We're going to build a round robot vacuum and mop with a laser turret for a large appliance brand, 200,000 a year. They reopen our contract every year and bring the returns list with them. So I want bought parts that more than one maker offers, and nothing that comes back because an owner couldn't clear it: hair and dirt must come out without tools. A screwdriver is fine for a new battery or worn parts.

It has to pass between chair legs 400 mm apart and under furniture with 110 mm of room, and weigh under 4 kg dry. It should drive at 0.25 m/s or more, cross 12 mm door sills and sweep 40 mm beyond its own edge into corners. The fan should give 1,800 Pa. Run time is 3 hours at the lowest suction and 1.6 at the highest. It needs 200 mL of water and 300 mL of dust on board. Count on an hour a day for three years, in dust, hair and damp. It will hit walls and wedge under low shelves: allow 100 N on the front and 100 N rearward on the turret. Any cover that opens must take 10 N at its edge while open. IEC 60335 applies, and it will charge unattended.

The dock already exists and won't change. It gives 20 V at 1 A through two contacts under the robot, 39 mm either side of the centreline and 127 mm ahead of the middle. It also empties the dust from below, through a nozzle 73 mm left of the centreline and 65 mm behind the middle. Our charging electronics expect a 14.4 V battery. How you make things, and who supplies them, is up to you.

---

## What floors and furniture ask

With 0.3 kg of water and 0.1 kg of dust on a 3.2 kg robot, the wheels carry at most 35 N, or 17.7 N each. On a 12 mm sill a 70 mm wheel must lift that over a lever of √(35² − 23²) = 26 mm, which takes 0.47 N·m per wheel. The sill is also taller than the 8 mm gap under the bottom cover, so the body will ride on it.

The other cases are 100 N on the nose, 100 N on the turret and 10 N on an open lid.

## Fitting a tank, a bin and a fan into one disc

The body is 350 mm across. The battery lies across the front and the tank at the rear. The axle stands 8 mm behind the middle, to keep weight on the front caster with a full tank.

| Choice | Loses because | Taken |
|---|---|---|
| Fan behind the bin | 80 mm lie between the front of the bin's well and the tank's wall; a 69 mm blower leaves 11 mm for dust | Fan beside the bin, with an L-shaped duct behind the filter |
| Turret motor under the turret | Its terminals would hang to 46 mm above the floor; the roller's hood rises to 49 mm | Motor 48 mm ahead, with a round belt |
| Fixed wheel axles | A sill under the belly lifts them off the floor | Wheels on arms that drop 28 mm |

## Wheels that follow the floor

Each arm pivots 63 mm ahead of its axle. On a flat floor it rests against a rib in its housing. A tension spring pushes it down with an estimated 8 N at the tyre. The spring's lever shrinks from 53 to 25 mm at full drop while the spring also shortens, so little push is left there. On a sill the arm's own weight helps, but whether that is enough stays open; if not, the spring must be stronger or its anchor moved to keep its lever. A peg reports a dropped wheel only near the end of the swing.

Three spur stages give 3.75 × 4 × 3.83 = 57.5:1. With the robot at rest, the ball bearing carries about 32 N and the plain journal 14 N, since the tyre overhangs the bearing by 11 mm. At peak torque the gear's push and the tyre's grip on the floor can raise the journal's load to 34 N.

| Axis | Needs | Gets |
|---|---|---|
| Wheel | 0.47 N·m on a sill | about 0.6 N·m with the motor held to 1 A; last pinion's teeth at 33 N / (6 × 0.8 × 0.3) = 23 MPa |
| Roller | 0.05 N·m, or 2.5 N at its rim | 385 motor through 7.3:1, about 0.29 N·m peak |
| Side brush | 0.03 N·m | 45:1 gearmotor, about 0.12 N·m peak |
| Turret | 0.003 N·m | 300 motor through 6:1, about 0.01 N·m peak |

The peak torques are estimates to be tested.

## A roller that rides on the floor

The roller is 40 mm in diameter and works over 132 mm; its gear case and end bearing take the rest of the bay. It hangs in a deck hinged 50 mm ahead, which lifts it 5 mm and lets it sink 2 mm. A folded rubber bellows joins this moving deck to the wall against which the bin seals. With the guard unclipped, the roller slides 6 mm out of its square drive and drops out.

Two side brushes feed it. Their bristles reach 145 + 82 = 227 mm from the middle, about 48 mm beyond the bumper.

Hair winds up under their hubs, and a screw there would call for a tool. So each hub snaps into a groove in its motor's square shaft, and a pull of an estimated 11 N frees it. Its two fingers hang inside a closed collar, because hair wound round them would lock them.

## A front that feels light and stops hard

The bumper moves back 4 mm. Two steel leaves start it at about 2.4 N and let it reach its stops at about 4.4 N. Pegs in V notches centre it again. Two microswitches turned 45° outward sense hits on the nose and on the flanks.

A straight hit ends on ribs in the chassis. If the middle one takes all 100 N, 1.2 mm above its root, its 25 × 2.5 mm section sees about 5 MPa. A flank hit ends on the small ribs beside the switches, which is the weaker path.

## Air, dust and water

Air runs from the roller through the bin, filter and duct to the blower, and leaves through the right vents. The blower turns at up to 16,000 rpm for all its hours, so it is brushless; the slower drives have brushed motors. A rubber flap under the bin opens to the dock's nozzle.

A small pump meters water from the tank to the mop plate. Tank and plate slide out together behind one latch.

## Energy and leads

Four lithium cells in series give 14.4 V. One string of 2.6 Ah would last 37 Wh / 25 W = 1.5 hours, so there are two: 75 Wh.

The main board lies above the battery. Each kind of lead has its own plug series and pin count, so that none fits where it does harm. The wheel motors' leads have a loop for the arm's swing. Two short tubes carry the water.

## Materials and how each family is made

At this volume nearly everything plastic is injection moulded: walls of about 2 mm, 0.6° of draft, rounded inside corners, and slides for side openings.

| Pieces | Material | Process |
|---|---|---|
| Chassis, bottom cover | ABS V0, because they enclose the battery | injection moulding |
| Shell, lid, bumper, deck, bin, tank | ABS | injection moulding |
| Turret guard, windows, lidar base and rotor | PC | injection moulding |
| Gear cases, wheel hubs, caster fork | PA6-GF30, for stiffness at bearings and pins | injection moulding |
| Gears | acetal and PA6 by turns, so that unlike plastics mesh | injection moulding |
| Tyres, roller sleeve | TPU | moulded over hub and tube |
| Bellows | EPDM | rubber moulding |
| Bumper leaves | stainless 301 | stamping |
| Charging contacts | brass C260, nickel plated | stamping |
| Caster stem | C10C steel | cold heading |
| Turret cap | aluminium 1050-H14 | pressing |
| Seals, silencer | foam | die cutting |

Motors, blower, pump, bearings, sensors, battery and screws are bought.

## Building it and opening it

Wheel modules, roller deck, turret, bin and tank are built aside. The chassis takes its contacts, sensors, switches and leaves, then the pump, wheels and fan. The roller deck and battery go in from below. The turret drive, main board, bumper and top shell follow.

The owner lifts the lid for the bin, pulls out the roller and the caster's wheel by hand, and pulls the side brushes off their shafts. The battery is behind six screws.

## Check against the brief

| Target | Verdict |
|---|---|
| 400 mm gap, 110 mm height | Met: 350 × 357 × 97 mm, 364 mm over the bristles |
| Under 4 kg | To be tested: 3.2 kg estimated |
| 0.25 m/s | Met: π × 70 mm × 82 rpm = 0.30 m/s |
| 12 mm sill | To be tested: torque suffices, but grip must reach 26.4/23 = 1.15, so the 2 mm tread notches have to bite; and while the belly rests on the sill, little more than the arms' springs presses the tyres down; should the robot stick, treads and springs must change |
| 40 mm beyond the edge | Met: 48 mm |
| 1,800 Pa | To be tested: it is the blower's rating |
| 3 and 1.6 hours | To be tested: 75 Wh at 25 and 47 W, with no reserve for ageing, so a worn pack will miss both; it needs cells of more than 2.6 Ah, unless the buyer, still to be asked, counts the times for a new pack only |
| 200 mL water | Met: 329 mL less about 55 for notch, latch and lid |
| 300 mL dust | Met: about 460 mL less 80 for filter and grip |
| 100 N on the front | To be tested on the flanks, after the bending at the roots of the ribs beside the switches is worked out; if ABS can't bear it, these ribs must be thickened |
| 100 N on the turret | To be tested: posts of 3 × 3.5 mm, 9.5 mm free, see about 40 MPa; the shell's seat is unproven, and its stress around the guard's four screws must be calculated |
| 10 N on the open lid | To be tested: 10 × 313 / 8.4 puts 186 N on each hinge stop; on the bin's own lid, 10 × 70 / 4 puts 88 N on each; the stresses in stops and hinge tails are still to be worked out |
| An hour a day for three years | To be tested over 1,095 hours in dust, hair and damp, above all the brushed motors; any that wears out sooner must give way to a brushless one |
| IEC 60335 | To be tested, also for charging unattended: the shell over the charger's board is plain ABS, and must become V0 if it fails the glow-wire or needle-flame test |
| Dock contacts, nozzle, 14.4 V | Met: contacts 39 mm either side and 127 mm ahead, port 73 mm left and 65 mm behind, 4 × 3.6 V; emptying is to be tested on the dock |
| Cleaning without tools | Missed at the drive wheels: hair under a hub needs its screw out. Before release, clips that let go by hand must replace these screws, their hold to be tested, and room must be found between wheel housing and roller bay for the drive wheels to slide inward off their axles; the model still has the screws and lacks this room. To be tested at the side brushes: how well their clips hold, and whether they still let go when dirty |
| More than one maker | Met for bearings, screws and pins; to be tested for the blower, gearmotors, pump and sensor modules, whose mounts each suit one pattern; the gearmotors' shafts also need their groove. Before release, each needs a second maker whose part fits, or a mount that takes both |

design.py (build123d, millimetres) builds the pieces and their assembly, and ends with product, the parts list, where each made piece names the folder of its shop programs. Its other words: bodies: what moves as one, the first standing still; joins: how the copies of a body hold; joints: a tree, each at 0 in the pose drawn; stops: copies that meet at the end of a range; couples: gears, screws, belts and cables; followers: pushed along until they touch; rolls: how it runs on the floor; springs: their two ends; cables: drawn only; order: each copy with the way it comes from, and how far; show: about six seconds of the product at work; along: threaded on before the wire is fixed; bends: pressed aside as the other moves; limbs: a latch, tab or flap that bends as part of its piece; yearly: how many are made in a year; spec: the ratings, loads, sizes and flows of such a product; drives: what moves each axis; tools: tool points with their payload. Part 1 of 5:

FILE: design.py
"""Round robot vacuum and mop with a laser turret. Forward is +y, its right side +x."""

import functools
import math

from build123d import *


# ---- Body
R = 175
WALL, THIN = 2.2, 1.8
DRAFT = 0.6  # degrees, on all that is deeper than 3 along the pull
LEAN = math.tan(math.radians(DRAFT))
SHUT = 4  # degrees, on the edges of openings along which the mould's halves shut on each other
SHUT_LEAN = math.tan(math.radians(SHUT))
COVE, THIN_COVE, RIB_COVE = 1, 0.8, 0.5  # radii in inside corners: between walls, between thin walls, at the roots of ribs
FLOOR = 10  # underside of the chassis
PAN = FLOOR + WALL
SHOULDER, DECK, TOP, HEIGHT = 75.5, 78, 80, 97
CEILING, LINTEL = DECK - WALL, SHOULDER - 2
DECK_R, LID_R, NOSE_R = 163.5, 163, 166.5
DECK_FRONT = (161, 2)  # radius and centre of the deck's front half, which leaves the bumper room to float
RIM_IN, RIM_OUT = 164.5, 173.5
SKIRT_FOOT, SKIRT_END = 12, -16
VENTS, VENT_FOOT, VENT_PITCH, VENT_HIGH, VENT_Y = 7, 31, 6, 2.4, (-124, -56)
RIM_PEGS, RIM_PEG_R, RIM_SLOT = [235, 195, 305, 345], 169, 0.3  # degrees; the first peg sets the rim, the others have this much room each way in slots
BULKHEAD_POST = (80, -124)
POSTS = [(160, -36), BULKHEAD_POST, (78, -37.5), (134, 83), (80, 131), (28, 146)]  # and mirrored
POST_D, POST_TOP = 11, 64
RIBS = [((78, -37.5), (78, -25.5)), ((28, 146), (20, 142)), ((80, 131), (63, 122)), ((60, 116.4), (60, 108.8)), ((14, 118.4), (14, 108.8))]  # and mirrored

# ---- Screws in plastic: shank, pilot, clearance, boss
SCREW, PILOT, CLEAR, BOSS = 2.9, 2.3, 3.2, 6.4
SMALL, SMALL_PILOT, SMALL_CLEAR, SMALL_BOSS = 2.2, 1.7, 2.5, 5
LAND = 2.9  # length of a seat without draft
PRESS, GRIP = 0.03, 0.1  # interference in plastic: of pins (twice that on knurled motor shafts), and of bearings
RUN, BOND = 0.14, 0.1  # play of moulded bores on steel pins, and of bonded seats
TINY, TINY_PILOT, TINY_BOSS = 1.8, 1.4, 4.4  # for the microswitches
BARB, BARB_RAMP = 0.6, 0.5  # snap arms: overhang, and rise of the face that lets go
FOAM_GAP = 1.4  # where 2 mm foam is squeezed
CUP_D, CUP_BORE, CUP_TOP = 10.5, 6.5, PAN + 3  # sunk seats for screws from below
CUP_NEST, CUP_HEAD = CUP_TOP - 0.8, CUP_TOP - 2.6  # where a boss stands in its cone, and where the screw's head bears
SEAT = 19  # top of the bosses that carry bought units

# ---- Top: panel, lid, keys, turret
PANEL_HALF, SEAM = 46.7, 0.7
PANEL_PEGS, SHELL_GATE = [(35, 70), (40, 132)], (0, 60)
HINGE_Y, HINGE_Z, HINGE_D, HINGE_PIN, HINGE_LUG, LID_OPEN = 150, 76.3, 3, 20, (48, 54), 95
KNUCKLE_FOOT, TAIL, TAIL_TOP, HORN_Y, HORN_R = 70, 9, 75, (95, 125), 159
LID_HOLE, LID_HOLE_D = (-57, -78), 4
SCOOP_HALF, SCOOP_Y, RIM_EDGE = 14, -153, SHOULDER + 0.9  # a fingertip's way under the lid's rear edge
LID_MAGNET, MAGNET, MAGNET_GAP = (118, -100), (6, 2), 1.4  # two pairs keep the lid shut with 3 N at its edge
KEYS, KEY_D, KEY_FOOT, KEY_TRAVEL = [(0, 105), (0, 121)], 11.6, DECK - 1.6, 0.25
KEY_BOARD, KEY_BOARD_Z, KEY_SCREWS = (-22, 22, 88, 132), 69.4, [(16, 127), (-16, 127), (0, 93)]
BOARD_T = 1.6
TURRET = (0, 3)
CAP_R, CAP_T, CAP_FOOT, CAP_BEND = 36, 0.6, 92, 1.5
RING_R, RING_TOP, GUARD_BORE, GUARD_CROWN, GUARD_POST = 37.5, 82.5, 71.6, 70.55, 3
GUARD_Z, GUARD_R, GUARD_FLAT, GUARD_SCREW_R = 74, 45.5, 44.8, 41.5  # the flat on the flange takes the gate

# ---- Lidar, about the turret's axis
LIDAR_Z, LIDAR_MOTOR, BELT_Z = 60.5, 48, 67
LIDAR_FLOOR = LIDAR_Z + THIN
LIDAR_EARS = [(38, -17), (21, 49)]
BELT_D, BELT_SMALL, BELT_LARGE, PULLEY_HALF = 1.5, 10, 60, 2.4
ROTOR_FLANGE, HEAD_FOOT = BELT_Z - BELT_D / 2 - 0.2, BELT_Z + BELT_D / 2 + 0.3  # the belt runs between them
HEAD_R, HEAD_TOP, HEAD_FLOOR, HEAD_SCREW_R, HEAD_BOSS = 31, 92, 73.1, 24, 84
EYE_X, EYE_Z = 8, 86.5
CODE_TEETH, CODE_SLOT, INDEX_TOOTH = 15, 6, 3  # one tooth is half as wide: it marks straight ahead
LIDAR_BEARING, LIDAR_BEARING_Z = (20, 32, 7), 63.3  # 6804

# ---- Bumper
BUMP_Y, BUMP_TRAVEL, BUMP_END = 3.5, 4, -11  # its middle lies ahead of the body's
STRIP_Z, STRIP_TOP, BUMP_FOOT = 13, 15, 17.8
BUMP_IN = 171.9
STRIP_IN, STRIP_RAMP, NOSE_RAMP = 167.6, 26, (158.5, 4.5)  # the ramps that lift the nose on to a step
STRIP_SCREW_R, STRIP_ANGLES = 171, [4, 36, 70, 110, 144, 176]
BUMP_FLOAT, GUIDE_PEG, GUIDE_D, GUIDE_SLOPE, LEDGE_X = 3, (159, 8), 3, 40, 164.2  # sideways; two pegs in greased V notches centre it again
FRONT_WINDOW, FRONT_WINDOW_Z, DOCK_EYE = (36, 17), 49, (27, 52)
SIDE_WINDOW_Y, SIDE_WINDOW_Z = 35, (24, 41, 58)
BUMP_SWITCH, BUMP_SWITCH_Z, BUMP_SWITCH_TURN = (92.5, 126), 24, 45  # each looks out to its own side
LEAF_SCREW, LEAF_PEG, LEAF_Z, LEAF_Y, LEAF_RIB, LEAF_END = (39, 136.5), (46, 136.5), 32, 143, 84, 88.5
LEAF_T, LEAF_BEND, LEAF_HIGH, LEAF_KNEE, LEAF_ANGLE, LEAF_PRELOAD, LEAF_ROOT = 0.3, 1.6, 8, 53, 8, 9, 1
SWITCH_HINGE, SWITCH_REACH, SWITCH_LIFT, SWITCH_T, SWITCH_PITCH, SWITCH_PRESS = (-5.4, 5.3), 10.8, 12.5, 5.8, 6.5, 9

# ---- Wheel module; u forward and v up from the axle, w outward from the gear case
WHEEL_D, WHEEL_W, TRACK, RIM_D, TREADS = 70, 20, 235, 60, 24
AXLE_Y, AXLE_Z, CASE_X = -8, WHEEL_D / 2, 129  # behind the centre of mass, also with a full tank
WHEEL_MID = TRACK / 2 - CASE_X
BACKLASH, SHIFT = 0.12, 0.3  # in modules, for each gear
STAGES = [(0.5, 12, 45), (0.6, 12, 48), (0.8, 12, 46)]  # module, pinion, wheel
SPANS = [m * (a + b) / 2 for m, a, b in STAGES]
WHEEL_MOTOR, SECOND = (46, 18), (SPANS[2], 0)
PINION_W, FIRST_W, SECOND_W, OUTPUT_W = (4.4, 8.7), (5, 8.4), (9.2, 13.1), (2.6, 8.6)  # where each gear's teeth lie
PIN_W, PIN, PIN_PRESS = (0.6, -0.4), (2, 16), 0.02  # a light press: each gear's pin is shut in between two blind holes
GATE_GROOVE = (4, 8.4, 0.6)  # inside, outside, depth
PIVOT, ARM_DROP = (63, -17), 25
CASE_R, MOTOR_END, CASE_DEEP, CASE_T, CASE_COVE = 22.2, 14.2, 13.8, 2, 0.7  # its inside corners clear the heads of the motor's screws
CASE_EARS = [(-10, 21.6), (-19, -14.4), (30, -18.6), (55, 31)]
DROP_PEG, DROP_PEG_D, SWITCH_PEG, SWITCH_PEG_D = (43, -11), 5.6, (62, 36), 4
SPRING_V, SPRING_FRONT, SPRING_REAR, SPRING_D, SPRING_WIRE = 35.6, 41, -28, 7, 0.8
SPRING_X = CASE_X + CASE_DEEP + CASE_T / 2
WELL = (105.5, 148.4, -39.5, 69)  # inside of the wheel housing
HOUSING_ROOF, HOUSING_TOP, HOUSING_GATE = 71.2, CEILING - 0.6, (127, 10)  # a pad on the roof takes the sprue, whose vestige clears the deck
BLISTER, DROP_SWITCH_Z = (123, 132, 45, 65), 63  # in the roof, for the switch's peg
HOUSING_SCREWS = [(156.3, -14), (97.5, -25), (131, 77)]
WHEEL_BEARING = (8, 16, 5)  # 688
AXLE_END, AXLE_FLATS = -13, 6

# ---- Roller module
ROLLER_Y, ROLLER_D = 10, 40
ROLLER_Z = ROLLER_D / 2
HOOD_LEFT, HOOD_RIGHT, HOOD_R, HOOD_FOOT = -69, 75.5, 22, 5.5
DECK_PIVOT, DECK_LIFT, DECK_DROP, TRUNNION, TRUNNION_END = (60, 17), 6, 2.5, 5, 93.5  # it rides on the floor between its stops
ROLLER_STAGES, ROLLER_SLANT, ROLLER_ENDS = [(0.8, 14, 44), (0.8, 12, 28)], 150, (14.8, 13.6)
ROLLER_SPANS = [m * (a + b) / 2 for m, a, b in ROLLER_STAGES]
ROLLER_DEEP, ROLLER_EARS, ROLLER_MOUNTS = 14.5, [(16, 2), (-3, 27.6), (-46, 11)], [(28, -3), (-39, -3)]
ROLLER_PINION_W, CLUSTER_W, SOCKET_W, CLUSTER_PIN_W = (5, 10.4, 14.1), (10.9, 13.9), (6.5, 10.4), 1.5
DRIVE_BEARING, IDLE_BEARING, IDLE_X = (12, 21, 5), (5, 11, 5), 77.2  # 6801, 685
TUBE, TUBE_D, TUBE_BORE, SLEEVE_D, VANES, TWIST = (-65, 67), 20, 11, 23, 4, 30
SQUARE, SQUARE_W, ROLLER_SLIDE = 7, (0.6, 5.7), 6  # the drive: where its flats start and its tip lies; with the guard off, the roller slides out of it
TUFTS, TUFT_D, TUFT_FLOOR, TUFT_SWAY = 22, 2.5, 6.6, 3  # in each row
VANE_START = (360 / VANES - TWIST) / 2
THROAT, THROAT_Z, THROAT_END, THROAT_LAP, THROAT_BEAD = (60, 16), 30, -24, 8, (48, 2.8, 0.8)  # the beads: wide, long, high
CLIP_X, CLIP_W, SOLE = 42, 11, (HOOD_LEFT, 85, -17.5, 37.5)
SKID_X, SKID_TIP = (20, 58), (47, 9)
BAY, BAY_ROOF, BAY_CORNER, ROOF_EDGE, TUNNEL = (-89.5, 89.5, -24, 65.5), 57, 1.6, 2, 36
RAMP_FOOT, RAMP_SLOPE, RAMP_WALL, BELLOWS_FLANGE, BELLOWS_HOLE = -58, 17.5, 2.3, 1.3, 3.5  # the sloping seat of the bin's mouth
FOLD_T, FOLD_W, FOLD_PITCH, FOLD_R = 0.85, 5.2, 8.2, 1.4  # the bellows, of 50 Shore A: its U folds let the deck float under its own weight
FOLD_OUT, FOLD_HIGH, FOLD_RIB = 5, (8, 9, 9), 2  # beyond the airway, at the sides and above and below, where thick crests bear the suction

# ---- Bin, fan, battery, boards
BIN_WELL, BIN_CORNER, BIN_FLOOR, BIN_TOP, BIN_SLOPE = (-100, 54, -130, -47), 10, PAN + 2, 73.5, 5  # the duct's sloping face closes it behind
BULKHEAD = -127  # front of the wall between the duct and the tank
DUCT_X, DUCT_LEFT, DUCT_FACE, DUCT_ROOF, DUCT_TOP, DUCT_R = 55, -66, -108.4, 28, 68.5, 30
DUCT_SCREWS, DUCT_TABS, DUCT_TAB_Y = [(82, -66), (121, -97), (-72, -113.5)], (-45, 5), -121.5
BIN_BACK, BIN_LID_Z, BIN_CLIP_X, BIN_CLIP_W, BIN_LUG = 4.65, BIN_TOP + FOAM_GAP, (-60, 30), 12, (16, 1.6, 10)  # the lugs: wide, proud, high
BIN_HINGE, BIN_OPEN, BIN_KNUCKLE, BIN_GRIP, CATCH_BARB, CATCH_BEND = (-113.8, BIN_TOP), 110, 7.4, (-23, -75), 0.7, 7
DETENT, DETENT_W, DETENT_LONG, DETENT_RISE, DETENT_BEND = (-102.7, -82), 8, 11, 1.1, 4
FILTER, FILTER_X, FILTER_Z, FILTER_T, FILTER_RIM, PLEAT, PREFILTER_INSET = (110, 44), -6, 43, 13, 2, 2.4, 1.3
SEAL_T, SEAL_W, SEAL_BEAD, SEAL_GAP = 3, 4, (1.2, 0.8), 4  # narrow beads dent the foam by a quarter, with little force; the gap is from duct to bin
MOUTH_SEAL, SILENCER, SILENCER_AT = (73, 30), (26, 36, 5), (-21, 48)  # the silencer: degrees round the skirt, height
INLET_FLAP, INLET_FLAP_HEM, INLET_FLAP_OPEN = (66, 27, 0.5), 5, 60
PORT, PORT_SIZE, BIN_GATE = (-73, -65), (30, 14), (-23, -85)
FLAP = (PORT[0] - PORT_SIZE[0] / 2 - 3, PORT[0] + PORT_SIZE[0] / 2 + 3, PORT[1] - PORT_SIZE[1] / 2 - 3, PORT[1] + PORT_SIZE[1] / 2 + 8)
BIN_MAGNET, MOP_MAGNET = (-66, PAN + 8), (-110, -112)  # y and z in the bin's left wall; x and y. Each faces its Hall sensor
FAN, FAN_D, FAN_INLET, FAN_Z, FAN_EAR_R, FAN_EARS = (106, -85), 69, 28, 29.4, 39.5, [120, 280]
FAN_MOUTH, FAN_HIGH = (34, 13, 34), 20  # reach along x, then its sides along y
CELL_BAY, CELL_ROOF, BATTERY = (-67.6, 67.6, 68, 107.5), 51, (133, 37.5, 38)  # eight 18650 cells
CELL_PAD, CELL_PLUG, CELL_PLUG_AT, CELL_LEAD = (100, 24), (30, 15, 8), (59, 36), (22, 83)  # the leads: x of the pack's, x of the board's
COVER_SCREWS = [(55, -33), (75, 78), (40, 114)]
BOARD, BOARD_Z, BOARD_SCREWS = (-72, 72, 70, 138), 58, [(64, 76), (60, 120)]
PLUG_Z, LEAD_SLOT = BOARD_Z + BOARD_T + 2.8, (28, 43, 40, 55)
REAR_PLUGS = {"fan": 51, "roller": 39.5, "lidar motor": 31, "lidar": -30, "rear harness": -48}  # x of each socket
SIDE_PLUGS = {"power": 86.2, "wheel": 102.3, "brush": 117.4}  # y, on both edges
FRONT_PLUGS = {"cliff": 42, "pad": 53.5, "side sensor": 63}  # x, on both sides of the camera's
KEY_PLUG, KEY_SOCKET = (22, 104), (34, 120)  # on the key board, on the main board
PAD, PAD_SIZE, PAD_T, PAD_TAB = (39, 127), (22, 12), 0.4, 4
CLIFFS, SENSOR = [(50, 152, -18), (116, 74.5, 0)], (16, 8, 10)  # at the nose; ahead of each wheel, clear of the brush hub
SIDE_SENSOR = (154.6, SIDE_WINDOW_Y - 1)
CAMERA_SCREW, CAMERA_Z = (12, 146), 40
SPEAKER, SPEAKER_D = (-137, -66), 28

# ---- Side brushes and caster
BRUSH, BRUSH_R, BRUSH_TURN, HUB_D, HUB_Z = (100, 105), 82, (66, 48), 22, 4
BRUSH_MOTOR_TURN, BRUSH_MOTOR, BRUSH_EARS = 47, -16, (-8, 18.5)
HUB_ARM, HUB_HOLE, HUB_HOLE_Z, TUFT_PACK = 24, (3, 10), 6.6, 0.2  # a blind hole in each arm takes its tuft, which is packed tight
BRUSH_TIP, BRUSH_GROOVE, BRUSH_SHOULDER = 4.4, (3.6, 5.6, 7.2), PAN + 2.2  # of the gearmotor's square shaft; the groove: its root, foot and top
CASTER, CASTER_D, TRAIL, CASTER_ROOF, CASTER_WELL, STEM = (0, 135), 20, 6, 30, 41.6, 4
FORK_FOOT, FORK_HALF, FORK_SKID, CLIP_Z = 3.5, 7, (20, 11.5), CASTER_ROOF + 8.2
FORK_ROOF, FORK_ROOM = CASTER_D + 1.2, (-FORK_HALF, FORK_HALF, -TRAIL - CASTER_D / 2 - 1.2, -TRAIL + CASTER_D / 2 + 1.2)
CASTER_PIN, FINGER_BARB, FINGER_T, FINGER_ROOT = (3, 18), 0.4, 1.4, 18  # two fingers keep the pin, so that the roller pulls out for cleaning

# ---- Tank, latch, water and mop
TANK_HALF, TANK_FRONT, TANK_FOOT, TANK_TOP, TANK_R = 104, -130.5, FLOOR, 70.6, 174.8
TANK_FLOOR, TANK_LID = PAN + 2, TANK_TOP + 0.6  # the lid stands on the weld rib
NOTCH_HALF, NOTCH_Y, NOTCH_TOP = 36, -152, 19
SILL = NOTCH_TOP + 7  # over the hollow in the notch by which a finger draws the tank
LATCH_WINDOW, LATCH_Z = (29, 21), 56
LATCH_Y, LATCH_FOOT, LATCH_LEDGE, LATCH_TRAVEL, LATCH_HALF, BARB_HALF = -168, 43, 50.6, 3, 16.5, 8
LATCH_FACE, LATCH_BACK = LATCH_Y - 3.3, LATCH_Y + 6.9
LATCH_SPRING = (5, 0.5)  # outside and wire
LEVELS, LEVEL_X = [33, 41, 49], (-76, -66)
FILL, FILL_D, FILL_TAB, RAIL_X = (52, -147.5), 16, 24, 59
VALVE, PUMP, PUMP_FOOT, PUMP_INLET, PUMP_OUTLET = (-92, 22), (-120, -84), 13, 24, (-11, -17.5)
DRIP, ELBOW = (PUMP[0] + PUMP_OUTLET[0], PUMP[1] + PUMP_OUTLET[1]), (9, 2.6)  # the nozzle's spout: its reach, and how far it stands off the flange
MOP_Z, MOP_FRONT, WING_TOP, CLOTH_T = 3, -98, 18.5, 3.4  # the plate presses the cloth's pile to the floor
MOP_CLIP, MOP_CLIP_SPAN, MOP_CLIP_W, MOP_EAR, TAPE, TAPE_SIZE = (94, -123), 9, 5, 13, (45, -130), (80, 26)
MOP_RIB, MOP_NOSE, MOP_HEEL, MOP_TIP = FLOOR - 0.2, 143, (-92, MOP_Z), (-81, 9)  # a 29 degree ramp leads the plate over a step
KEDER, KEDER_D, KEDER_HALF, CLOTH_FRONT, BRIDGES, BRIDGE = (-95.7, 6.6), 3, 139, -100.3, 10, (12, 28)  # the cloth's front bead; length and pitch of its groove's bridges


# ---- Outlines and features that the pieces share
def both(spots):
    """Each spot, then its mirror image on the left."""
    return [(side * spot[0], *spot[1:]) for spot in spots for side in (1, -1)]


def polar(radius, angle, centre=(0, 0)):
    return centre[0] + radius * math.cos(math.radians(angle)), centre[1] + radius * math.sin(math.radians(angle))


def grown(bounds, by):
    return bounds[0] - by, bounds[1] + by, bounds[2] - by, bounds[3] + by


def rect(x0, x1, y0, y1, radius=0):
    with BuildSketch() as outline:
        with Locations(((x0 + x1) / 2, (y0 + y1) / 2)):
            Rectangle(abs(x1 - x0), abs(y1 - y0))
        if radius:
            fillet(outline.vertices(), radius)
    return outline.sketch


def rects(wide, long, *spots, radius=0):
    """Rectangles about (x, y) or (x, y, angle)."""
    with BuildSketch() as outline:
        with Locations(*[Location(spot[:2], spot[2] if len(spot) > 2 else 0) for spot in spots or [(0, 0)]]):
            add(rect(-wide / 2, wide / 2, -long / 2, long / 2, radius))
    return outline.sketch


def discs(diameter, *spots):
    with BuildSketch() as outline:
        with Locations(*spots or [(0, 0)]):
            Circle(diameter / 2)
    return outline.sketch


def poly(*points, radius=0):
    area = sum(a[0] * b[1] - a[1] * b[0] for a, b in zip(points, points[1:] + points[:1]))
    with BuildSketch() as outline:
        Polygon(*(points if area > 0 else points[::-1]), align=None)
        if radius:
            fillet(outline.vertices(), radius)
    return outline.sketch


def wrapped(*circles):
    """The line of a belt round circles (centre, radius), taken anticlockwise."""
    pairs = list(zip(circles, circles[1:] + circles[:1]))
    ways = [math.degrees(math.atan2(b[1] - a[1], b[0] - a[0]) - math.acos((r - s) / math.dist(a, b))) for (a, r), (b, s) in pairs]
    with BuildLine() as line:
        for k, ((a, r), (b, s)) in enumerate(pairs):
            CenterArc(a, r, ways[k - 1], (ways[k] - ways[k - 1]) % 360)
            Line(polar(r, ways[k], a), polar(s, ways[k], b))
    return line.wire()


def hull(*circles):
    with BuildSketch() as outline:
        make_face(wrapped(*circles).edges())
    return outline.sketch


def teeth(module, count, shift):
    """A 20 degree involute gear with a tooth on +x."""
    angle, pitch = math.radians(20), module * count / 2
    base, tip, root = pitch * math.cos(angle), pitch + module * (1 + shift), pitch - module * (1.25 - shift)
    involute = lambda a: math.tan(a) - a
    half = lambda r: math.degrees((math.pi / 2 + 2 * shift * math.tan(angle) - BACKLASH) / count + involute(angle) - involute(math.acos(base / max(r, base))))
    start = max(base, root) if base > root + 0.1 else root
    flank = (start, (start + tip) / 2, tip)
    step, edges = 360 / count, []
    for mid in [k * step for k in range(count)]:
        for side in (-1, 1):
            edges.append(Edge.make_three_point_arc(*[polar(r, mid + side * half(r)) for r in flank]))
            if start > root:
                edges.append(Edge.make_line(polar(root, mid + side * half(root)), polar(start, mid + side * half(start))))
        edges.append(Edge.make_line(polar(tip, mid - half(tip)), polar(tip, mid + half(tip))))
        edges.append(Edge.make_line(polar(root, mid + half(root)), polar(root, mid + step - half(root))))
    with BuildSketch() as outline:
        add(Face(Wire(edges)))
    return outline.sketch


ALONG_X = Plane.YZ  # sketch x is y, sketch y is z
ALONG_Y = Plane.XZ  # sketch x is x, sketch y is z; heights count toward -y


def prism(outline, start, end, lean=DRAFT, plane=Plane.XY):
    """The outline at start, drawn to end; its sides lean in on the way (out, if lean is negative)."""
    base, solids = plane.offset(start), []
    for face in outline.faces():
        with BuildPart() as body:
            extrude(base * face, amount=end - start, dir=plane.z_dir)
            if lean:
                sides = [f for f in body.faces() if abs(f.normal_at().dot(plane.z_dir)) < 0.01]
                draft(sides, base if end > start else base.reverse(), lean)
        solids += body.solids()
    return Part(solids)


def pad(outline, start, end, lean=DRAFT, plane=Plane.XY):
    add(prism(outline, start, end, lean, plane))


def cut(outline, start, end, lean=DRAFT, plane=Plane.XY):
    add(prism(outline, start, end, lean, plane), mode=Mode.SUBTRACT)


def inside_corners(part, *heights):
    """The edges along which two faces meet in a sharp inside corner; with heights, only those that lie level there."""
    owners, corners = {}, ShapeList()
    for face in part.faces():
        for edge in face.edges():
            owners.setdefault(edge, []).append(face)
    for edge, faces in owners.items():
        if not heights or any(all(abs((edge @ t).Z - z) < 0.01 for t in (0, 0.5, 1)) for z in heights):
            first, second = [face.normal_at(edge @ 0.5) for face in (faces[0], faces[-1])]
            if first.cross(second).dot(edge % 0.5) < -0.5:
                corners.append(edge)
    return corners


def hollow(outline, start, end, radius=COVE, lean=DRAFT, plane=Plane.XY):
    """A prism whose far edges are rounded: the room in a pocket, or the outside of a box."""
    with BuildPart() as body:
        pad(outline, start, end, lean, plane)
        fillet(body.edges().group_by(Axis(plane.origin, plane.z_dir * (end - start)))[-1], radius)
    return body.part


def coved(walls, level, radius=COVE):
    """Walls that stand on, or hang from, the height given, with a fillet all round their roots."""
    box = walls.bounding_box()
    ground = prism(rect(*grown((box.min.X, box.max.X, box.min.Y, box.max.Y), 3 * radius)), level, 2 * level - box.center().Z, 0)
    with BuildPart() as body:
        add(ground)
        add(walls)
        fillet(inside_corners(body.part, level), radius)
        add(ground, mode=Mode.SUBTRACT)
    return body.part


def rooted(outline, start, end, radius=COVE, lean=DRAFT):
    """A wall, rib or boss with a fillet all round its root."""
    return coved(prism(outline, start, end, lean), start, radius)


def turned(*points, centre=(0, 0)):
    """A ring or disc about an upright axis, from its section (radius, height)."""
    with BuildPart() as ring:
        revolve(Plane(origin=(*centre, 0), x_dir=(1, 0, 0), z_dir=(0, -1, 0)) * poly(*points), Axis((*centre, 0), (0, 0, 1)))
    return ring.part


def pilots(spots, mouth, bottom, diameter=PILOT):
    """Holes for thread-forming screws, with a lead-in."""
    way = math.copysign(1, bottom - mouth)
    with Locations(*spots):
        add(turned((0, mouth), (diameter / 2 + 0.3, mouth), (diameter / 2, mouth + 0.3 * way), (diameter / 2 - abs(bottom - mouth) * LEAN, bottom), (0, bottom)), mode=Mode.SUBTRACT)


def lead_ins(diameter, spots, mouth, way, size=0.3):
    """Chamfers at the mouths of bores that run up (1) or down (-1) from the height given."""
    deep = mouth + (size + 0.1) * way
    with Locations(*spots):
        add(turned((0, mouth), (diameter / 2 + size, mouth), (diameter / 2 - 0.1, deep), (0, deep)), mode=Mode.SUBTRACT)


def spigot(centre, radius, angle, face):
    """A tapered lip under a cover, which leads it into the round end of its case."""
    sector = poly(centre, *[polar(2 * radius, angle + turn, centre) for turn in (-50, 50)])
    pad((discs(2 * radius - 0.2, centre) - discs(2 * radius - 3.4, centre)) & sector, face, face - 2, 8)


def bosses(spots, foot, top, bottom, diameter=BOSS, pilot=PILOT, cove=0):
    add(rooted(discs(diameter, *spots), foot, top, cove) if cove else prism(discs(diameter, *spots), foot, top))
    pilots(spots, top, bottom, pilot)


def snap_root(wide, high):
    """The width at the root of an arm that is as wide as given at half its height: the mould's halves shut along its tapered sides."""
    return wide + high * SHUT_LEAN


def snap_arm(wide, high, rise=BARB_RAMP):
    """A snap arm on z = 0, whose barb overhangs toward -y from the height given; a firm pull releases it."""
    lean, crest, thick = high * LEAN, high + rise, max(1, round(high / 8.6, 1))  # so that it is strained by about 1%
    with BuildPart() as arm:
        pad(poly((lean, 0), (0, high), (-BARB, crest), (-BARB, crest + 0.3), (0.2, crest + 2), (thick - 0.1, crest + 2), (lean + thick, 0)), -wide, wide, 0, ALONG_X)
        add(prism(rects(snap_root(wide, high), 10), 0, crest + 3, SHUT), mode=Mode.INTERSECT)
    return arm.part


def snap_window(wide, high):
    """The opening through which the mould reaches the barb."""
    half = snap_root(wide, high) / 2
    return rect(-half, half, -1.6, high * LEAN)


def mirrored(piece):
    with BuildPart() as image:
        mirror(piece, about=Plane.YZ)
    return image.part


def ramp_y(z):
    return RAMP_FOOT + (z - PAN) * math.tan(math.radians(RAMP_SLOPE))


def ramp(shift, low=0, high=90, reach=20):
    """Side view of what lies ahead of the bin's sloping seat, moved along y."""
    return poly((ramp_y(low) + shift, low), (reach, low), (reach, high), (ramp_y(high) + shift, high))


def nose_ramp(low, high):
    """Side view of a band along the slope under the chassis' nose."""
    y, rise = NOSE_RAMP
    return poly((y, FLOOR + low), (NOSE_R, FLOOR + rise + low), (NOSE_R, FLOOR + rise + high), (y, FLOOR + high))


def bin_clips():
    """Where the lugs for the lid's catches stand on the bin's front wall."""
    return [(x, BIN_WELL[3] + 0.35) for x in BIN_CLIP_X]


def duct_y(z):
    return DUCT_FACE - (z - PAN) * math.tan(math.radians(BIN_SLOPE))


def duct_side(shift):
    """Side view of what lies ahead of the duct's sloping face, moved along y."""
    return poly((duct_y(0) + shift, 0), (0, 0), (0, 90), (duct_y(90) + shift, 90))


def on_duct(gap):
    """A plane along the duct's sloping face, looking through the filter into the bin."""
    return Plane(origin=(FILTER_X, duct_y(FILTER_Z), FILTER_Z), x_dir=(1, 0, 0), z_dir=(0, *polar(1, BIN_SLOPE))).offset(gap)


def on_bellows(gap):
    """A plane along the bellows' flange, looking into the bin."""
    return Plane(origin=(0, ramp_y(THROAT_Z) - BELLOWS_FLANGE, THROAT_Z), x_dir=(1, 0, 0), z_dir=(0, *polar(-1, -RAMP_SLOPE))).offset(gap)


def band(size, radius, outside, inside):
    """A rounded frame between two insets of an outline."""
    return rects(*[side - 2 * outside for side in size], radius=radius - outside) - rects(*[side - 2 * inside for side in size], radius=radius - inside)


def at_switch(outline):
    """An outline drawn about the right bumper switch, and its mirror image."""
    placed = Location(BUMP_SWITCH, -BUMP_SWITCH_TURN) * outline
    return placed + mirror(placed, Plane.YZ, mode=Mode.PRIVATE)


def swung(point, about, angle):
    """A point of a side view, turned anticlockwise."""
    return polar(math.dist(point, about), math.degrees(math.atan2(point[1] - about[1], point[0] - about[0])) + angle, about)


def lever_tip(pressed):
    """Where the tip of a microswitch's lever stands, from the middle of its holes."""
    return polar(0.15, SWITCH_LIFT - pressed + 90, polar(SWITCH_REACH, SWITCH_LIFT - pressed, SWITCH_HINGE))


def switch_holes(spot):
    """A microswitch's two holes: one for a screw, one for a peg."""
    return [(spot[0] + way * SWITCH_PITCH / 2, spot[1]) for way in (1, -1)]


def third_corner(a, b, from_a, from_b):
    base = math.dist(a, b)
    return polar(from_a, math.degrees(math.atan2(b[1] - a[1], b[0] - a[0]) - math.acos((base**2 + from_a**2 - from_b**2) / (2 * base * from_a))), a)


FIRST = third_corner(SECOND, WHEEL_MOTOR, SPANS[1], SPANS[0])
ROLLER_CLUSTER, ROLLER_MOTOR = polar(ROLLER_SPANS[1], ROLLER_SLANT), polar(sum(ROLLER_SPANS), ROLLER_SLANT)
ROLLER_PIVOT = (ROLLER_Y - DECK_PIVOT[0], DECK_PIVOT[1] - ROLLER_Z)
DROP_SWITCH = (CASE_X - 7.7, swung(SWITCH_PEG, PIVOT, ARM_DROP)[0] - SWITCH_PEG_D / 2 - lever_tip(SWITCH_PRESS)[1])  # pressed in the last 2 degrees of the drop
BUMP_HOLES = [swung(hole, BUMP_SWITCH, -BUMP_SWITCH_TURN) for hole in switch_holes(BUMP_SWITCH)]
HOUSING_CUPS = [(x, y + AXLE_Y) for x, y in HOUSING_SCREWS]
FILTER_SEAL = [side + 2 * FILTER_RIM + 2 for side in FILTER]
GUARD_SCREWS = [polar(GUARD_SCREW_R, 45 + 90 * k) for k in range(4)]
HEAD_SCREWS = [polar(HEAD_SCREW_R, 30 + 120 * k) for k in range(3)]
STRIP_SCREWS = [polar(STRIP_SCREW_R, angle, (0, BUMP_Y)) for angle in STRIP_ANGLES]
FAN_SCREWS = [polar(FAN_EAR_R, angle, FAN) for angle in FAN_EARS]
PUMP_SCREWS = [(PUMP[0] + side * PUMP_FOOT, PUMP[1]) for side in (1, -1)]
BRUSH_SCREWS = both([swung((BRUSH[0] + BRUSH_EARS[0], BRUSH[1] + side * BRUSH_EARS[1]), BRUSH, BRUSH_MOTOR_TURN) for side in (1, -1)])
LIDAR_SCREWS = [(x, y + TURRET[1]) for x, y in both(LIDAR_EARS)]
SENSOR_PLACES = [(side * x, y, side * angle) for x, y, angle in CLIFFS for side in (1, -1)]
LEAF_TIP_Y = LEAF_Y + LEAF_T + (LEAF_RIB - LEAF_KNEE) * math.tan(math.radians(LEAF_ANGLE))  # where the rib bears


# ---- Outside
def skirt_outside(top):
    return prism(discs(2 * R), SKIRT_FOOT, top)


def skirt_inside():
    return hollow(discs(2 * (R - WALL)), SKIRT_FOOT, LINTEL)


def hinge_notch(side):
    """Where the lid's tip and knuckle swing."""
    return rect(side * PANEL_HALF, side * 75, HINGE_Y - 3.5, R) + rect(side * PANEL_HALF, side * (HINGE_LUG[1] + 0.8), HINGE_Y - 7.1, R)


def deck_outline(inset=0):
    radius, y = DECK_FRONT
    return (discs(2 * (DECK_R - inset)) & rect(-R, R, -R, SKIRT_END - 0.5 - inset)) + discs(2 * (radius - inset), (0, y))


def scoop():
    return rect(-SCOOP_HALF, SCOOP_HALF, -R, SCOOP_Y, 4)


def bin_opening():
    """The bin's way through the deck, with its catches, hinges and detent."""
    x0, x1, _, y1 = grown(BIN_WELL, 0.8)
    hinges = rects(PIN[1] + 2, 13, *[(x, BIN_HINGE[0]) for x in BIN_CLIP_X])
    body = rect(x0, x1, -90, y1, BIN_CORNER) + rect(x0, x1, duct_y(BIN_TOP) + SEAL_GAP - 1.8, -70)
    return body + hinges + rects(BIN_LUG[0] + 2, 11, *bin_clips()) + rect(DETENT[0] - 0.1, x0 + 1, DETENT[1] - DETENT_W / 2 - 1, DETENT[1] + DETENT_W / 2 + 1)


def make_top_shell():
    centre = lambda spots: [(x + TURRET[0], y + TURRET[1]) for x, y in spots]
    with BuildPart() as shell:
        add(skirt_outside(SHOULDER))
        chamfer(shell.edges().group_by(Axis.Z)[-1], 0.7)
        add(skirt_inside(), mode=Mode.SUBTRACT)
        cut(rect(-200, 200, SKIRT_END, 200), SKIRT_FOOT, DECK)  # the bumper's half
        cut(rect(-TANK_HALF - 1, TANK_HALF + 1, -200, -100), SKIRT_FOOT, LINTEL)  # the tank's bay
        cut(rect(-200, 200, -200, MOP_FRONT + 0.5), SKIRT_FOOT, WING_TOP + 0.5)  # the mop plate's wings
        slots = rects(VENT_Y[1] - VENT_Y[0], VENT_HIGH, *[(sum(VENT_Y) / 2, VENT_FOOT + k * VENT_PITCH) for k in range(VENTS)], radius=1)
        cut(slots, -200, 200, 0, ALONG_X)
        pad(deck_outline(), LINTEL, DECK)
        add(hollow(deck_outline(WALL), LINTEL, CEILING, COVE, 0), mode=Mode.SUBTRACT)
        cut(bin_opening(), CEILING, DECK, 0)
        pad(rects(2, DETENT_W + 2, (DETENT[0] - 1.1, DETENT[1])), CEILING, BIN_LID_Z - DETENT_LONG)  # the bin's detent clicks under it
        add(rooted(rects(14, 2, *[(x, DUCT_TAB_Y - 2.1) for x in DUCT_TABS]), CEILING, DUCT_TOP + 2.5, RIB_COVE, 4))  # back the duct against its seal's push
        pad(rect(-SCOOP_HALF - 2, SCOOP_HALF + 2, -R, SCOOP_Y + 2, 6) & deck_outline(1), CEILING, LINTEL, 0)
        cut(scoop(), DECK, SHOULDER, 0)
        # cups for the lid's magnets, and seats for their partners beneath
        magnets, under_cup = both([LID_MAGNET]), DECK - MAGNET[1] - MAGNET_GAP
        pad(discs(MAGNET[0] + 8, *magnets), CEILING, under_cup, 0)
        pad(discs(MAGNET[0] + 3, *magnets) - discs(MAGNET[0] + BOND, *magnets), under_cup, under_cup - MAGNET[1], 0)
        cut(discs(MAGNET[0] + 4.5, *magnets), DECK, DECK - MAGNET[1] - 0.3, 0)
        # sunk seat of the turret guard
        add(rooted(discs(2 * GUARD_R + 5, TURRET), CEILING, GUARD_Z - 2))
        cut(discs(2 * GUARD_R + 0.6, TURRET), DECK, GUARD_Z)
        cut(discs(2 * HEAD_R + 5, TURRET), GUARD_Z - 2, GUARD_Z, 0)
        add(rooted(discs(SMALL_BOSS, *centre(GUARD_SCREWS)), GUARD_Z - 2, GUARD_Z - 6, RIB_COVE))
        pilots(centre(GUARD_SCREWS), GUARD_Z, GUARD_Z - 6, SMALL_PILOT)
        # hinges: a pocket for the lid's thick horn, a notch with its stop and two gussets, a channel for the pin
        stop, foot, under = swung((HINGE_Y + TAIL, KNUCKLE_FOOT), (HINGE_Y, HINGE_Z), -LID_OPEN)[0] + 0.08, KNUCKLE_FOOT - 3.5, LINTEL
        for side in (1, -1):
            span = lambda x0, x1, y0, y1: rect(side * x0, side * x1, y0, y1)
            pad(span(PANEL_HALF - WALL, R, HORN_Y[0] - 3, R) & deck_outline(1), CEILING, under, 0)
            pad(span(HINGE_LUG[1] - HINGE_PIN - 3, PANEL_HALF, HINGE_Y - 4, HINGE_Y + 4), CEILING, HINGE_Z - 4, 0)
            pad(span(PANEL_HALF - WALL, HINGE_LUG[1] + 3, stop - 3.5, stop), under, foot)
            gussets = span(PANEL_HALF - WALL, PANEL_HALF, HORN_Y[0], HINGE_Y + 4) + span(HINGE_LUG[1] + 0.8, HINGE_LUG[1] + 3, HORN_Y[0], stop - 1)
            add(prism(gussets, under, foot) & prism(poly((HORN_Y[0] + 5, under), (stop - 3, foot), (HINGE_Y + 4, foot), (HINGE_Y + 4, under)), -R, R, 0, ALONG_X))
            cut(span(PANEL_HALF, R, HORN_Y[0] - 1, R) & discs(2 * HORN_R + 1.6), DECK, CEILING, 0)
            cut(hinge_notch(side), DECK, under, 0)
            channel = discs(HINGE_D + 0.2, (HINGE_Y, HINGE_Z)) + rects(HINGE_D + 0.2, 4, (HINGE_Y, HINGE_Z + 2))
            cut(channel, side * (HINGE_LUG[1] - HINGE_PIN - 1), side * PANEL_HALF, 0, ALONG_X)
        cut(hull((KEYS[0], KEY_D / 2 + 1.6), (KEYS[1], KEY_D / 2 + 1.6)), CEILING, DECK, 0)
        bosses(KEY_SCREWS, CEILING, KEY_BOARD_Z + BOARD_T, DECK - 1, SMALL_BOSS, SMALL_PILOT, RIB_COVE)
        add(rooted(discs(BOSS, *both(POSTS)), CEILING, LINTEL, THIN_COVE, 0) & prism(deck_outline(0.5), CEILING, LINTEL, 0))
        pad(discs(BOSS, *both(POSTS)), LINTEL, POST_TOP + 1)
        pad(discs(BOSS - 2 * (LINTEL - POST_TOP - 1) * LEAN, *both(POSTS)), POST_TOP + 1, POST_TOP, 20)  # lead-in
        pilots(both(POSTS), POST_TOP, LINTEL)
        cut(discs(3.1, *both(PANEL_PEGS)), CEILING, DECK, 0)
        peg_slots = [hull(*[(polar(RIM_PEG_R, angle + way * RIM_SLOT), 1.3) for way in (1, -1)]) for angle in RIM_PEGS[1:]]
        cut(discs(2.6, polar(RIM_PEG_R, RIM_PEGS[0])) + peg_slots, LINTEL, SHOULDER, 0)
        cut(rect(-BARB_HALF - 0.4, BARB_HALF + 0.4, LATCH_Y - 0.2, LATCH_Y + 3.7), LINTEL, SHOULDER, 0)  # the tank's catch
    return shell.part


def panel_outline(half):
    with BuildSketch() as outline:
        add(rect(-half, half, TURRET[1], R))
        add(discs(2 * half, TURRET))
    return outline.sketch


def above_tail(side):
    """Room for the front rim over a knuckle's tail."""
    return prism(rect(side * (HINGE_LUG[0] - 4), side * (HINGE_LUG[1] + 4), HINGE_Y + 2.5, R) - discs(2 * LID_R), TAIL_TOP, DECK, 0)


def make_lid():
    with BuildPart() as lid:
        pad(discs(2 * LID_R), DECK, TOP, 0)
        cut(panel_outline(PANEL_HALF + SEAM), DECK, TOP, 0)
        chamfer(lid.edges().group_by(Axis.Z)[-1], 0.5)
        cut(discs(LID_HOLE_D, LID_HOLE), DECK, TOP, 0)
        cut(scoop(), DECK, DECK + 0.6, 0)
        pad(discs(MAGNET[0] + 2.6, *both([LID_MAGNET])) - discs(MAGNET[0] + BOND, *both([LID_MAGNET])), DECK, DECK - MAGNET[1], 0)
        for side in (1, -1):  # the horns thicken toward the hinge knuckles, whose tails meet the stops
            horn = rect(side * HINGE_LUG[0], side * R, HORN_Y[0], HINGE_Y - 2.5) & discs(2 * HORN_R)
            add(prism(horn, DECK, DECK - 2, 0) & prism(poly((HORN_Y[0], DECK), (HORN_Y[1], DECK - 2), (R, DECK - 2), (R, DECK)), -R, R, 0, ALONG_X))
            flank = poly((HINGE_Y - 6.7, DECK), (HINGE_Y - 6.7, DECK - 2), (HINGE_Y - 3, KNUCKLE_FOOT), (R, KNUCKLE_FOOT), (R, DECK))
            add(prism(rect(side * HINGE_LUG[0], side * HINGE_LUG[1], HINGE_Y - 9, HINGE_Y + TAIL + 0.1), DECK, KNUCKLE_FOOT) & prism(flank, -R, R, 0, ALONG_X))
            add(above_tail(side), mode=Mode.SUBTRACT)
            cut(discs(HINGE_D - PRESS, (HINGE_Y, HINGE_Z)), side * (HINGE_LUG[0] - 1), side * (HINGE_LUG[1] + 1), 0, ALONG_X)
    return lid.part


def make_front_panel():
    with BuildPart() as panel:
        pad(panel_outline(PANEL_HALF) & discs(2 * LID_R), DECK, TOP, 0)
        chamfer(panel.edges().group_by(Axis.Z)[-1], 0.5)
        cut(discs(2 * RING_R + 0.5, TURRET) + discs(KEY_D + 0.5, *KEYS), DECK, TOP, 0)
        pad(discs(2.9, *both(PANEL_PEGS)), DECK, DECK - 2.8, 0)
        cut(discs(10, SHELL_GATE), DECK, DECK + 0.6, 60)  # clears the vestige of the top shell's gate
    return panel.part


def rim_ring(centre):
    with BuildPart() as ring:
        with BuildSketch(Plane(origin=(*centre, 0), x_dir=(1, 0, 0), z_dir=(0, -1, 0))):
            with BuildLine():
                Polyline((RIM_IN, SHOULDER + 1.8), (RIM_IN, SHOULDER), (RIM_OUT, SHOULDER), (RIM_OUT, RIM_EDGE))
                ThreePointArc((RIM_OUT, RIM_EDGE), (RIM_IN + 4, SHOULDER + 2.6), (RIM_IN, SHOULDER + 1.8))
            make_face()
        revolve(axis=Axis((*centre, 0), (0, 0, 1)))
    return ring.part


def make_rear_rim():
    with BuildPart() as rim:
        add(rim_ring((0, 0)))
        cut(rect(-200, 200, SKIRT_END, 200), TOP, SHOULDER)
        dip = RIM_EDGE + 0.1  # the crown dips at the scoop
        cut(poly((2 - SCOOP_HALF, dip), (SCOOP_HALF - 2, dip), (SCOOP_HALF + 8, TOP), (-SCOOP_HALF - 8, TOP)), -SCOOP_Y, R, 0, ALONG_Y)
        pad(discs(2.4, *[polar(RIM_PEG_R, angle) for angle in RIM_PEGS]), SHOULDER, LINTEL + 0.3, 0)
    return rim.part


def bumper_inside(z):
    return BUMP_IN + (z - BUMP_FOOT) * LEAN


def make_front_rim():
    inside = bumper_inside(SHOULDER - 3) - 0.1
    with BuildPart() as rim:
        add(rim_ring((0, BUMP_Y)))
        pad(discs(2 * inside, (0, BUMP_Y)) - discs(2 * inside - 3, (0, BUMP_Y)), SHOULDER, SHOULDER - 2.8, 0)  # locates it in the bumper
        cut(rect(-200, 200, -200, BUMP_END), LINTEL - 2, TOP, 0)
    return rim.part


def front_window(more=0):
    return rects(FRONT_WINDOW[0] + 2 * more, FRONT_WINDOW[1] + 2 * more, (0, FRONT_WINDOW_Z), radius=7 + more)


def side_window(more=0):
    low, step, high = SIDE_WINDOW_Z
    with BuildSketch() as outline:
        add(rect(*grown((SIDE_WINDOW_Y - 7, SIDE_WINDOW_Y + 5, low + 2, high), more), 5 + more))
        add(rect(*grown((SIDE_WINDOW_Y - 7, SIDE_WINDOW_Y + 10, low, step), more), 5 + more))
    return outline.sketch


def bumper_room(more=0):
    """What lies inside the bumper's wall."""
    return prism(discs(2 * (BUMP_IN + more), (0, BUMP_Y)), BUMP_FOOT, SHOULDER, -DRAFT)


def bumper_tabs():
    """Three tongues that ride on the chassis' ledges."""
    tabs = rect(-10, 10, NOSE_R - BUMP_TRAVEL, R + BUMP_Y - 2)
    return tabs + [rect(side * 157, side * (R - 2), GUIDE_PEG[1] - 11, GUIDE_PEG[1] + 7) for side in (1, -1)]


def make_bumper():
    tip, pressed = lever_tip(SWITCH_PRESS)
    strike = pressed + BUMP_TRAVEL * math.cos(math.radians(BUMP_SWITCH_TURN)) - (BUMP_SWITCH_Z - BUMP_FOOT) * LEAN
    with BuildPart() as bumper:
        pad(discs(2 * R, (0, BUMP_Y)), BUMP_FOOT, SHOULDER)
        chamfer(bumper.edges().group_by(Axis.Z)[-1], 0.6)
        add(bumper_room(), mode=Mode.SUBTRACT)
        cut(rect(-200, 200, -200, BUMP_END - 0.6), BUMP_FOOT, SHOULDER, -DRAFT)
        pad(bumper_tabs(), BUMP_FOOT, BUMP_FOOT + 2, 0)
        within = discs(2 * R - 4, (0, BUMP_Y))
        # broad strikers for the switches, and ribs for the leaves
        pad(at_switch(rect(tip - 5, tip + 3, strike, strike + THIN) + rect(tip - 2, tip, strike, 40)) & within, BUMP_FOOT, BUMP_SWITCH_Z + 6)
        for side in (1, -1):
            pad(rect(side * (LEAF_RIB - 2), side * LEAF_RIB, LEAF_TIP_Y - 0.3, R) & within, BUMP_FOOT, LEAF_Z + LEAF_HIGH + 3)
        pad(discs(SMALL_BOSS, *STRIP_SCREWS), BUMP_FOOT, BUMP_FOOT + 6.5)
        pilots(STRIP_SCREWS, BUMP_FOOT, BUMP_FOOT + 5.2, SMALL_PILOT)
        cut(front_window() + discs(4, DOCK_EYE), -160, -190, 0, ALONG_Y)
        cut(side_window(), -190, 190, 0, ALONG_X)
    return bumper.part


def strip_cone(foot):
    """What lies above the strip's slope, when this starts at the height given."""
    knee, reach = STRIP_IN + 1, 14
    return turned((0, foot), (knee, foot), (knee + reach, foot + reach * math.tan(math.radians(STRIP_RAMP))), (0, foot + reach), centre=(0, BUMP_Y))


def make_bumper_strip():
    ring = discs(2 * R, (0, BUMP_Y + 1.3)) - discs(2 * STRIP_IN, (0, BUMP_Y))  # stands proud in front, as a rubbing edge
    with BuildPart() as strip:
        pad(ring, STRIP_Z, BUMP_FOOT, 0)
        add(strip_cone(STRIP_TOP), mode=Mode.SUBTRACT)
        pad(bumper_tabs(), STRIP_Z, STRIP_TOP, 0)
        pad(discs(7.4, *STRIP_SCREWS) & ring, STRIP_TOP, BUMP_FOOT, 0)
        add(strip_cone(STRIP_Z), mode=Mode.INTERSECT)
        cut(rect(-200, 200, -200, BUMP_END - 0.6), STRIP_Z, BUMP_FOOT, 0)
        pad(discs(GUIDE_D, *both([GUIDE_PEG])), STRIP_TOP, BUMP_FOOT - 0.3, 0)
        cut(discs(4.6, *STRIP_SCREWS), STRIP_Z, BUMP_FOOT - 2, 0)
        cut(discs(SMALL_CLEAR, *STRIP_SCREWS), STRIP_Z, BUMP_FOOT, 0)
    return strip.part


def pane(window, start, end, plane):
    """A dark pane that fills a window of the bumper from inside."""
    with BuildPart() as glass:
        add(prism(window(2), start, end, 0, plane) & bumper_room())
        add(prism(window(-0.1), start, end, 0, plane) & bumper_room(1.2))
        add(bumper_room(-1.2), mode=Mode.SUBTRACT)
    return glass.part


def make_front_pane():
    return pane(front_window, -160, -190, ALONG_Y)


def make_right_pane():
    return pane(side_window, 150, 190, ALONG_X)


def make_left_pane():
    return mirrored(make_right_pane())


def make_key():
    with BuildPart() as key:
        pad(discs(KEY_D + 2.4), KEY_FOOT, DECK - 0.5, 0)
        pad(discs(KEY_D), DECK - 0.5, TOP + 0.3, 0)
        fillet(key.edges().group_by(Axis.Z)[-1], 0.6)
        cut(discs(KEY_D - 2.6), KEY_FOOT, TOP - 1.2, 0)
        pad(discs(5.7), TOP - 1.2, DECK - 2.6)  # sits on the switch's button
        cut(discs(3.6), DECK - 2.6, DECK - 2, 0)
        cut(discs(2.4), DECK - 2, TOP - 1.2, 0)
    return key.part


def guard_room():
    """The ring's bore, and above it the cone on which the posts' outer faces lie and the mould's halves shut."""
    return turned((0, GUARD_Z), (GUARD_BORE / 2 + 2 * (RING_TOP - GUARD_Z) * LEAN, GUARD_Z), (GUARD_BORE / 2, RING_TOP), (GUARD_CROWN / 2, CAP_FOOT), (0, CAP_FOOT))

def make_turret_guard():
    ceiling = HEIGHT - CAP_T - 2.05
    with BuildPart() as guard:
        pad(discs(GUARD_CROWN), CAP_FOOT, HEIGHT - CAP_T - 0.05)
        fillet(guard.edges().group_by(Axis.Z)[-1], CAP_BEND)
        pad(discs(2 * GUARD_R) & rect(-R, GUARD_FLAT, -R, R), GUARD_Z, GUARD_Z + 2, 0)
        add(turned((0, GUARD_Z + 2), (RING_R, GUARD_Z + 2), (RING_R - 0.1, RING_TOP - 0.6), (RING_R - 0.7, RING_TOP), (0, RING_TOP)))
        fillet(inside_corners(guard.part, GUARD_Z + 2), COVE)
        add(guard_room(), mode=Mode.SUBTRACT)
        add(hollow(discs(GUARD_CROWN - 3.45), GUARD_Z, ceiling, lean=2 * DRAFT), mode=Mode.SUBTRACT)
        within = guard_room() + prism(discs(GUARD_CROWN - 1), CAP_FOOT, ceiling, 0)
        for angle in (270, 30, 150):
            add(prism(rects(10, GUARD_POST, (*polar(HEAD_R + 5.8, angle), angle)), ceiling, GUARD_Z) & within)
        cut(discs(SMALL_CLEAR, *GUARD_SCREWS), GUARD_Z, GUARD_Z + 2, 0)
    return guard.part


def make_turret_cap():
    with BuildPart() as cap:
        pad(discs(2 * CAP_R), CAP_FOOT, HEIGHT, 0)
        fillet(cap.edges().group_by(Axis.Z)[-1], CAP_BEND + CAP_T)
        offset(amount=-CAP_T, openings=cap.faces().sort_by(Axis.Z)[0])
    return cap.part


# ---- Tank and mop
def tank_outline(inset=0):
    with BuildSketch() as outline:
        Circle(TANK_R - inset)
        add(rect(inset - TANK_HALF, TANK_HALF - inset, -200, TANK_FRONT - inset), mode=Mode.INTERSECT)
        fillet(outline.vertices(), max(3 - inset, 1))
    return outline.sketch


def tank_outside(more=0):
    return prism(discs(2 * (TANK_R + more)), TANK_TOP, TANK_FOOT)


def latch_window(more=0):
    return rects(LATCH_WINDOW[0] + 2 * more, LATCH_WINDOW[1] + 2 * more, (0, LATCH_Z), radius=4 + more)


def latch_chamber(more=0):
    return rect(-LATCH_HALF - 0.3 - more, LATCH_HALF + 0.3 + more, -190, LATCH_Y + 7 + more)


def mop_ears(more=0, rear=TANK_FRONT - 2.6):
    """The two ears by which the tank carries the mop plate."""
    x, y = MOP_CLIP
    return Sketch() + [rect(side * (x - MOP_EAR / 2 - more), side * (x + MOP_EAR / 2 + more), rear, y + MOP_CLIP_W / 2 + 3 + more) for side in (1, -1)]


def make_tank():
    notch = rect(-NOTCH_HALF, NOTCH_HALF, -200, NOTCH_Y)
    with BuildPart() as water:
        pad(tank_outline(2), TANK_TOP, TANK_FLOOR + 2)
        cut(rect(-NOTCH_HALF - 2, NOTCH_HALF + 2, -200, NOTCH_Y + 2), TANK_FLOOR, SILL)
    with BuildPart() as tank:
        pad(tank_outline(), TANK_TOP, TANK_FOOT)
        behind_ears = rects(MOP_EAR - 3.2, 30, *both([(MOP_CLIP[0], TANK_FRONT - 17.6)]))
        cut(discs(2 * (R - 3.1)) - (mop_ears(rear=-R) - behind_ears), TANK_FOOT, TANK_FLOOR)  # the apron closes the chassis' edge, and ribs tie the ears to it
        pad(mop_ears(), FLOOR, PAN, 0)
        cut(rects(MOP_CLIP_SPAN, MOP_CLIP_W + 0.4, *both([MOP_CLIP])), FLOOR, PAN, 0)
        cut(notch, TANK_FOOT, NOTCH_TOP)
        cut(notch & discs(2 * (TANK_R - 2.6)), TANK_FOOT, SILL - 2)
        add(water.part - prism(latch_chamber(2.4), SILL, TANK_TOP), mode=Mode.SUBTRACT)
        add(water.part & prism(latch_chamber(), SILL, TANK_TOP, -DRAFT), mode=Mode.SUBTRACT)  # the latch's dry chamber
        fillet([edge for edge in inside_corners(tank.part) if edge.center().Z > TANK_FLOOR + 1], THIN_COVE)
        fillet([edge for edge in inside_corners(tank.part) if edge.center().Y < TANK_FRONT - 1], RIB_COVE)  # behind the apron, where more would show as sinks
        rib = (tank_outline(0.4) - tank_outline(1.6)) + ((latch_chamber(1.8) - latch_chamber(0.7)) & tank_outline(1))
        pad(rib, TANK_TOP, TANK_LID, 0)  # the flash runs into the gaps beside it; drawn as welded, without the 0.8 that melts
        pad(rects(2, 6, *both([(11, LATCH_Y + 4.5)])), SILL, LATCH_FOOT - LATCH_TRAVEL)  # stops for the latch
        pad(discs(3.4, (0, LATCH_Y)), SILL, SILL + 3, 0)
        add(rooted(rects(2, 27, *both([(RAIL_X - 2.2, TANK_FRONT - 15.5)])), TANK_FLOOR, PAN, RIB_COVE, 0))  # runners
        cut(latch_window(), 168, 190, 0, ALONG_Y)
        cut(discs(8, VALVE), -TANK_FRONT - 1, -TANK_FRONT + 4, 0, ALONG_Y)
        ticks = rects(LEVEL_X[1] - LEVEL_X[0], 2, *[(sum(LEVEL_X) / 2, z) for z in LEVELS], radius=0.9)
        add(prism(ticks, 140, 190, 0, ALONG_Y) - tank_outside(-0.5), mode=Mode.SUBTRACT)  # water levels
    return tank.part


def make_tank_lid():
    (x, y), top = FILL, TANK_LID + 2
    dish = (x - FILL_TAB - 18, x - FILL_D / 2 - 4.5, y - 8, y + 8)  # lets a fingertip under the plug's tab
    with BuildPart() as lid:
        pad(tank_outline(2.15) - tank_outline(3.6) - latch_chamber(2.6), TANK_LID, TANK_LID - 2.6, 0)
        pad(tank_outline(), TANK_LID, top, 0)
        pad(discs(FILL_D + 8, FILL), TANK_LID, TANK_LID - 2, 0)
        add(coved(hollow(rect(*grown(dish, 2), 5), TANK_LID, TANK_LID - 6, ROOF_EDGE), TANK_LID, THIN_COVE))
        add(hollow(rect(*dish, 3), top, TANK_LID - 4), mode=Mode.SUBTRACT)
        cut(discs(FILL_D + 5, FILL) + rect(dish[1] - 1, x, y - 4.5, y + 4.5), TANK_LID, top, 0)
        cut(discs(FILL_D, FILL), TANK_LID - 2, TANK_LID, 0)
        cut(rect(*grown((-LATCH_HALF, LATCH_HALF, LATCH_FACE, LATCH_BACK), 0.2)), TANK_LID, top, 0)  # the latch drops in here once the lid is welded on
    return lid.part


def make_fill_plug():
    r = FILL_D / 2
    with BuildPart() as plug:
        add(turned((0, 0), (r - 1.2, 0), (r - 1.2, -4), (r - 0.4, -4), (r + 0.35, -2.9), (r + 0.35, -2.6), (r + 0.15, -2), (r + 0.15, 0), (r + 2.2, 0), (r + 2.2, 1.6), (0, 1.6)))
        pad(rect(-FILL_TAB, 0, -4, 4, 3), 0, 1.6, 0)  # peels it out
        cut(discs(1), 0, 1.6, 0)  # lets air in as the water is drawn
    return plug.part


def make_latch():
    top, tip, pocket = TANK_LID + 1.8, SHOULDER - 0.3, LATCH_HALF - THIN
    outline = rect(-LATCH_HALF, LATCH_HALF, LATCH_FOOT, top, 1.5)
    with BuildPart() as latch:
        pad(outline, -LATCH_Y, -LATCH_FACE, plane=ALONG_Y)
        pad(outline, -LATCH_Y, -LATCH_BACK, plane=ALONG_Y)
        cut(rect(-pocket, pocket, LATCH_LEDGE, top - 2.4), -LATCH_FACE, 2 - LATCH_BACK, plane=ALONG_Y)  # for the finger; pressed, its ledge stays above the bezel's sill
        cut(rect(-pocket, pocket, LATCH_FOOT + 2.2, LATCH_LEDGE - 2.2), -LATCH_BACK, -LATCH_FACE - 2, plane=ALONG_Y)
        fillet(inside_corners(latch.part), THIN_COVE)
        pad(poly((LATCH_Y, top - 1), (LATCH_Y + 3.8, top - 1), (LATCH_Y + 0.6, tip), (LATCH_Y, tip)), -BARB_HALF, BARB_HALF, 0, ALONG_X)
        pad(discs(3.4, (0, LATCH_Y)), LATCH_FOOT + 1, LATCH_FOOT - 3, 0)
    return latch.part


def make_latch_spring():
    with BuildPart() as spring:
        pad(discs(LATCH_SPRING[0]) - discs(LATCH_SPRING[0] - 2 * LATCH_SPRING[1]), 0, LATCH_FOOT - SILL, 0)
    return spring.part


def make_latch_bezel():
    with BuildPart() as bezel:
        add(prism(latch_window(1.6), 160, 190, 0, ALONG_Y) & (tank_outside(1.2) - tank_outside()))
        add(prism(latch_window(-0.1), 160, 190, 0, ALONG_Y) & (tank_outside(1.2) - tank_outside(-1.6)))
        cut(latch_window(-1.4), 160, 190, 0, ALONG_Y)
        tongues = rects(1.3, 9, *both([(LATCH_WINDOW[0] / 2 - 0.75, LATCH_LEDGE + 4.5)]), radius=0.6)
        pad(tongues, 2 - LATCH_FACE, -LATCH_Y, plane=ALONG_Y)  # keep the latch in
    return bezel.part


def mop_clips():
    return [Location((x + way * MOP_CLIP_SPAN / 2 - way * 0.1, y, MOP_Z + 2), way * 90) for x, y in both([MOP_CLIP]) for way in (1, -1)]
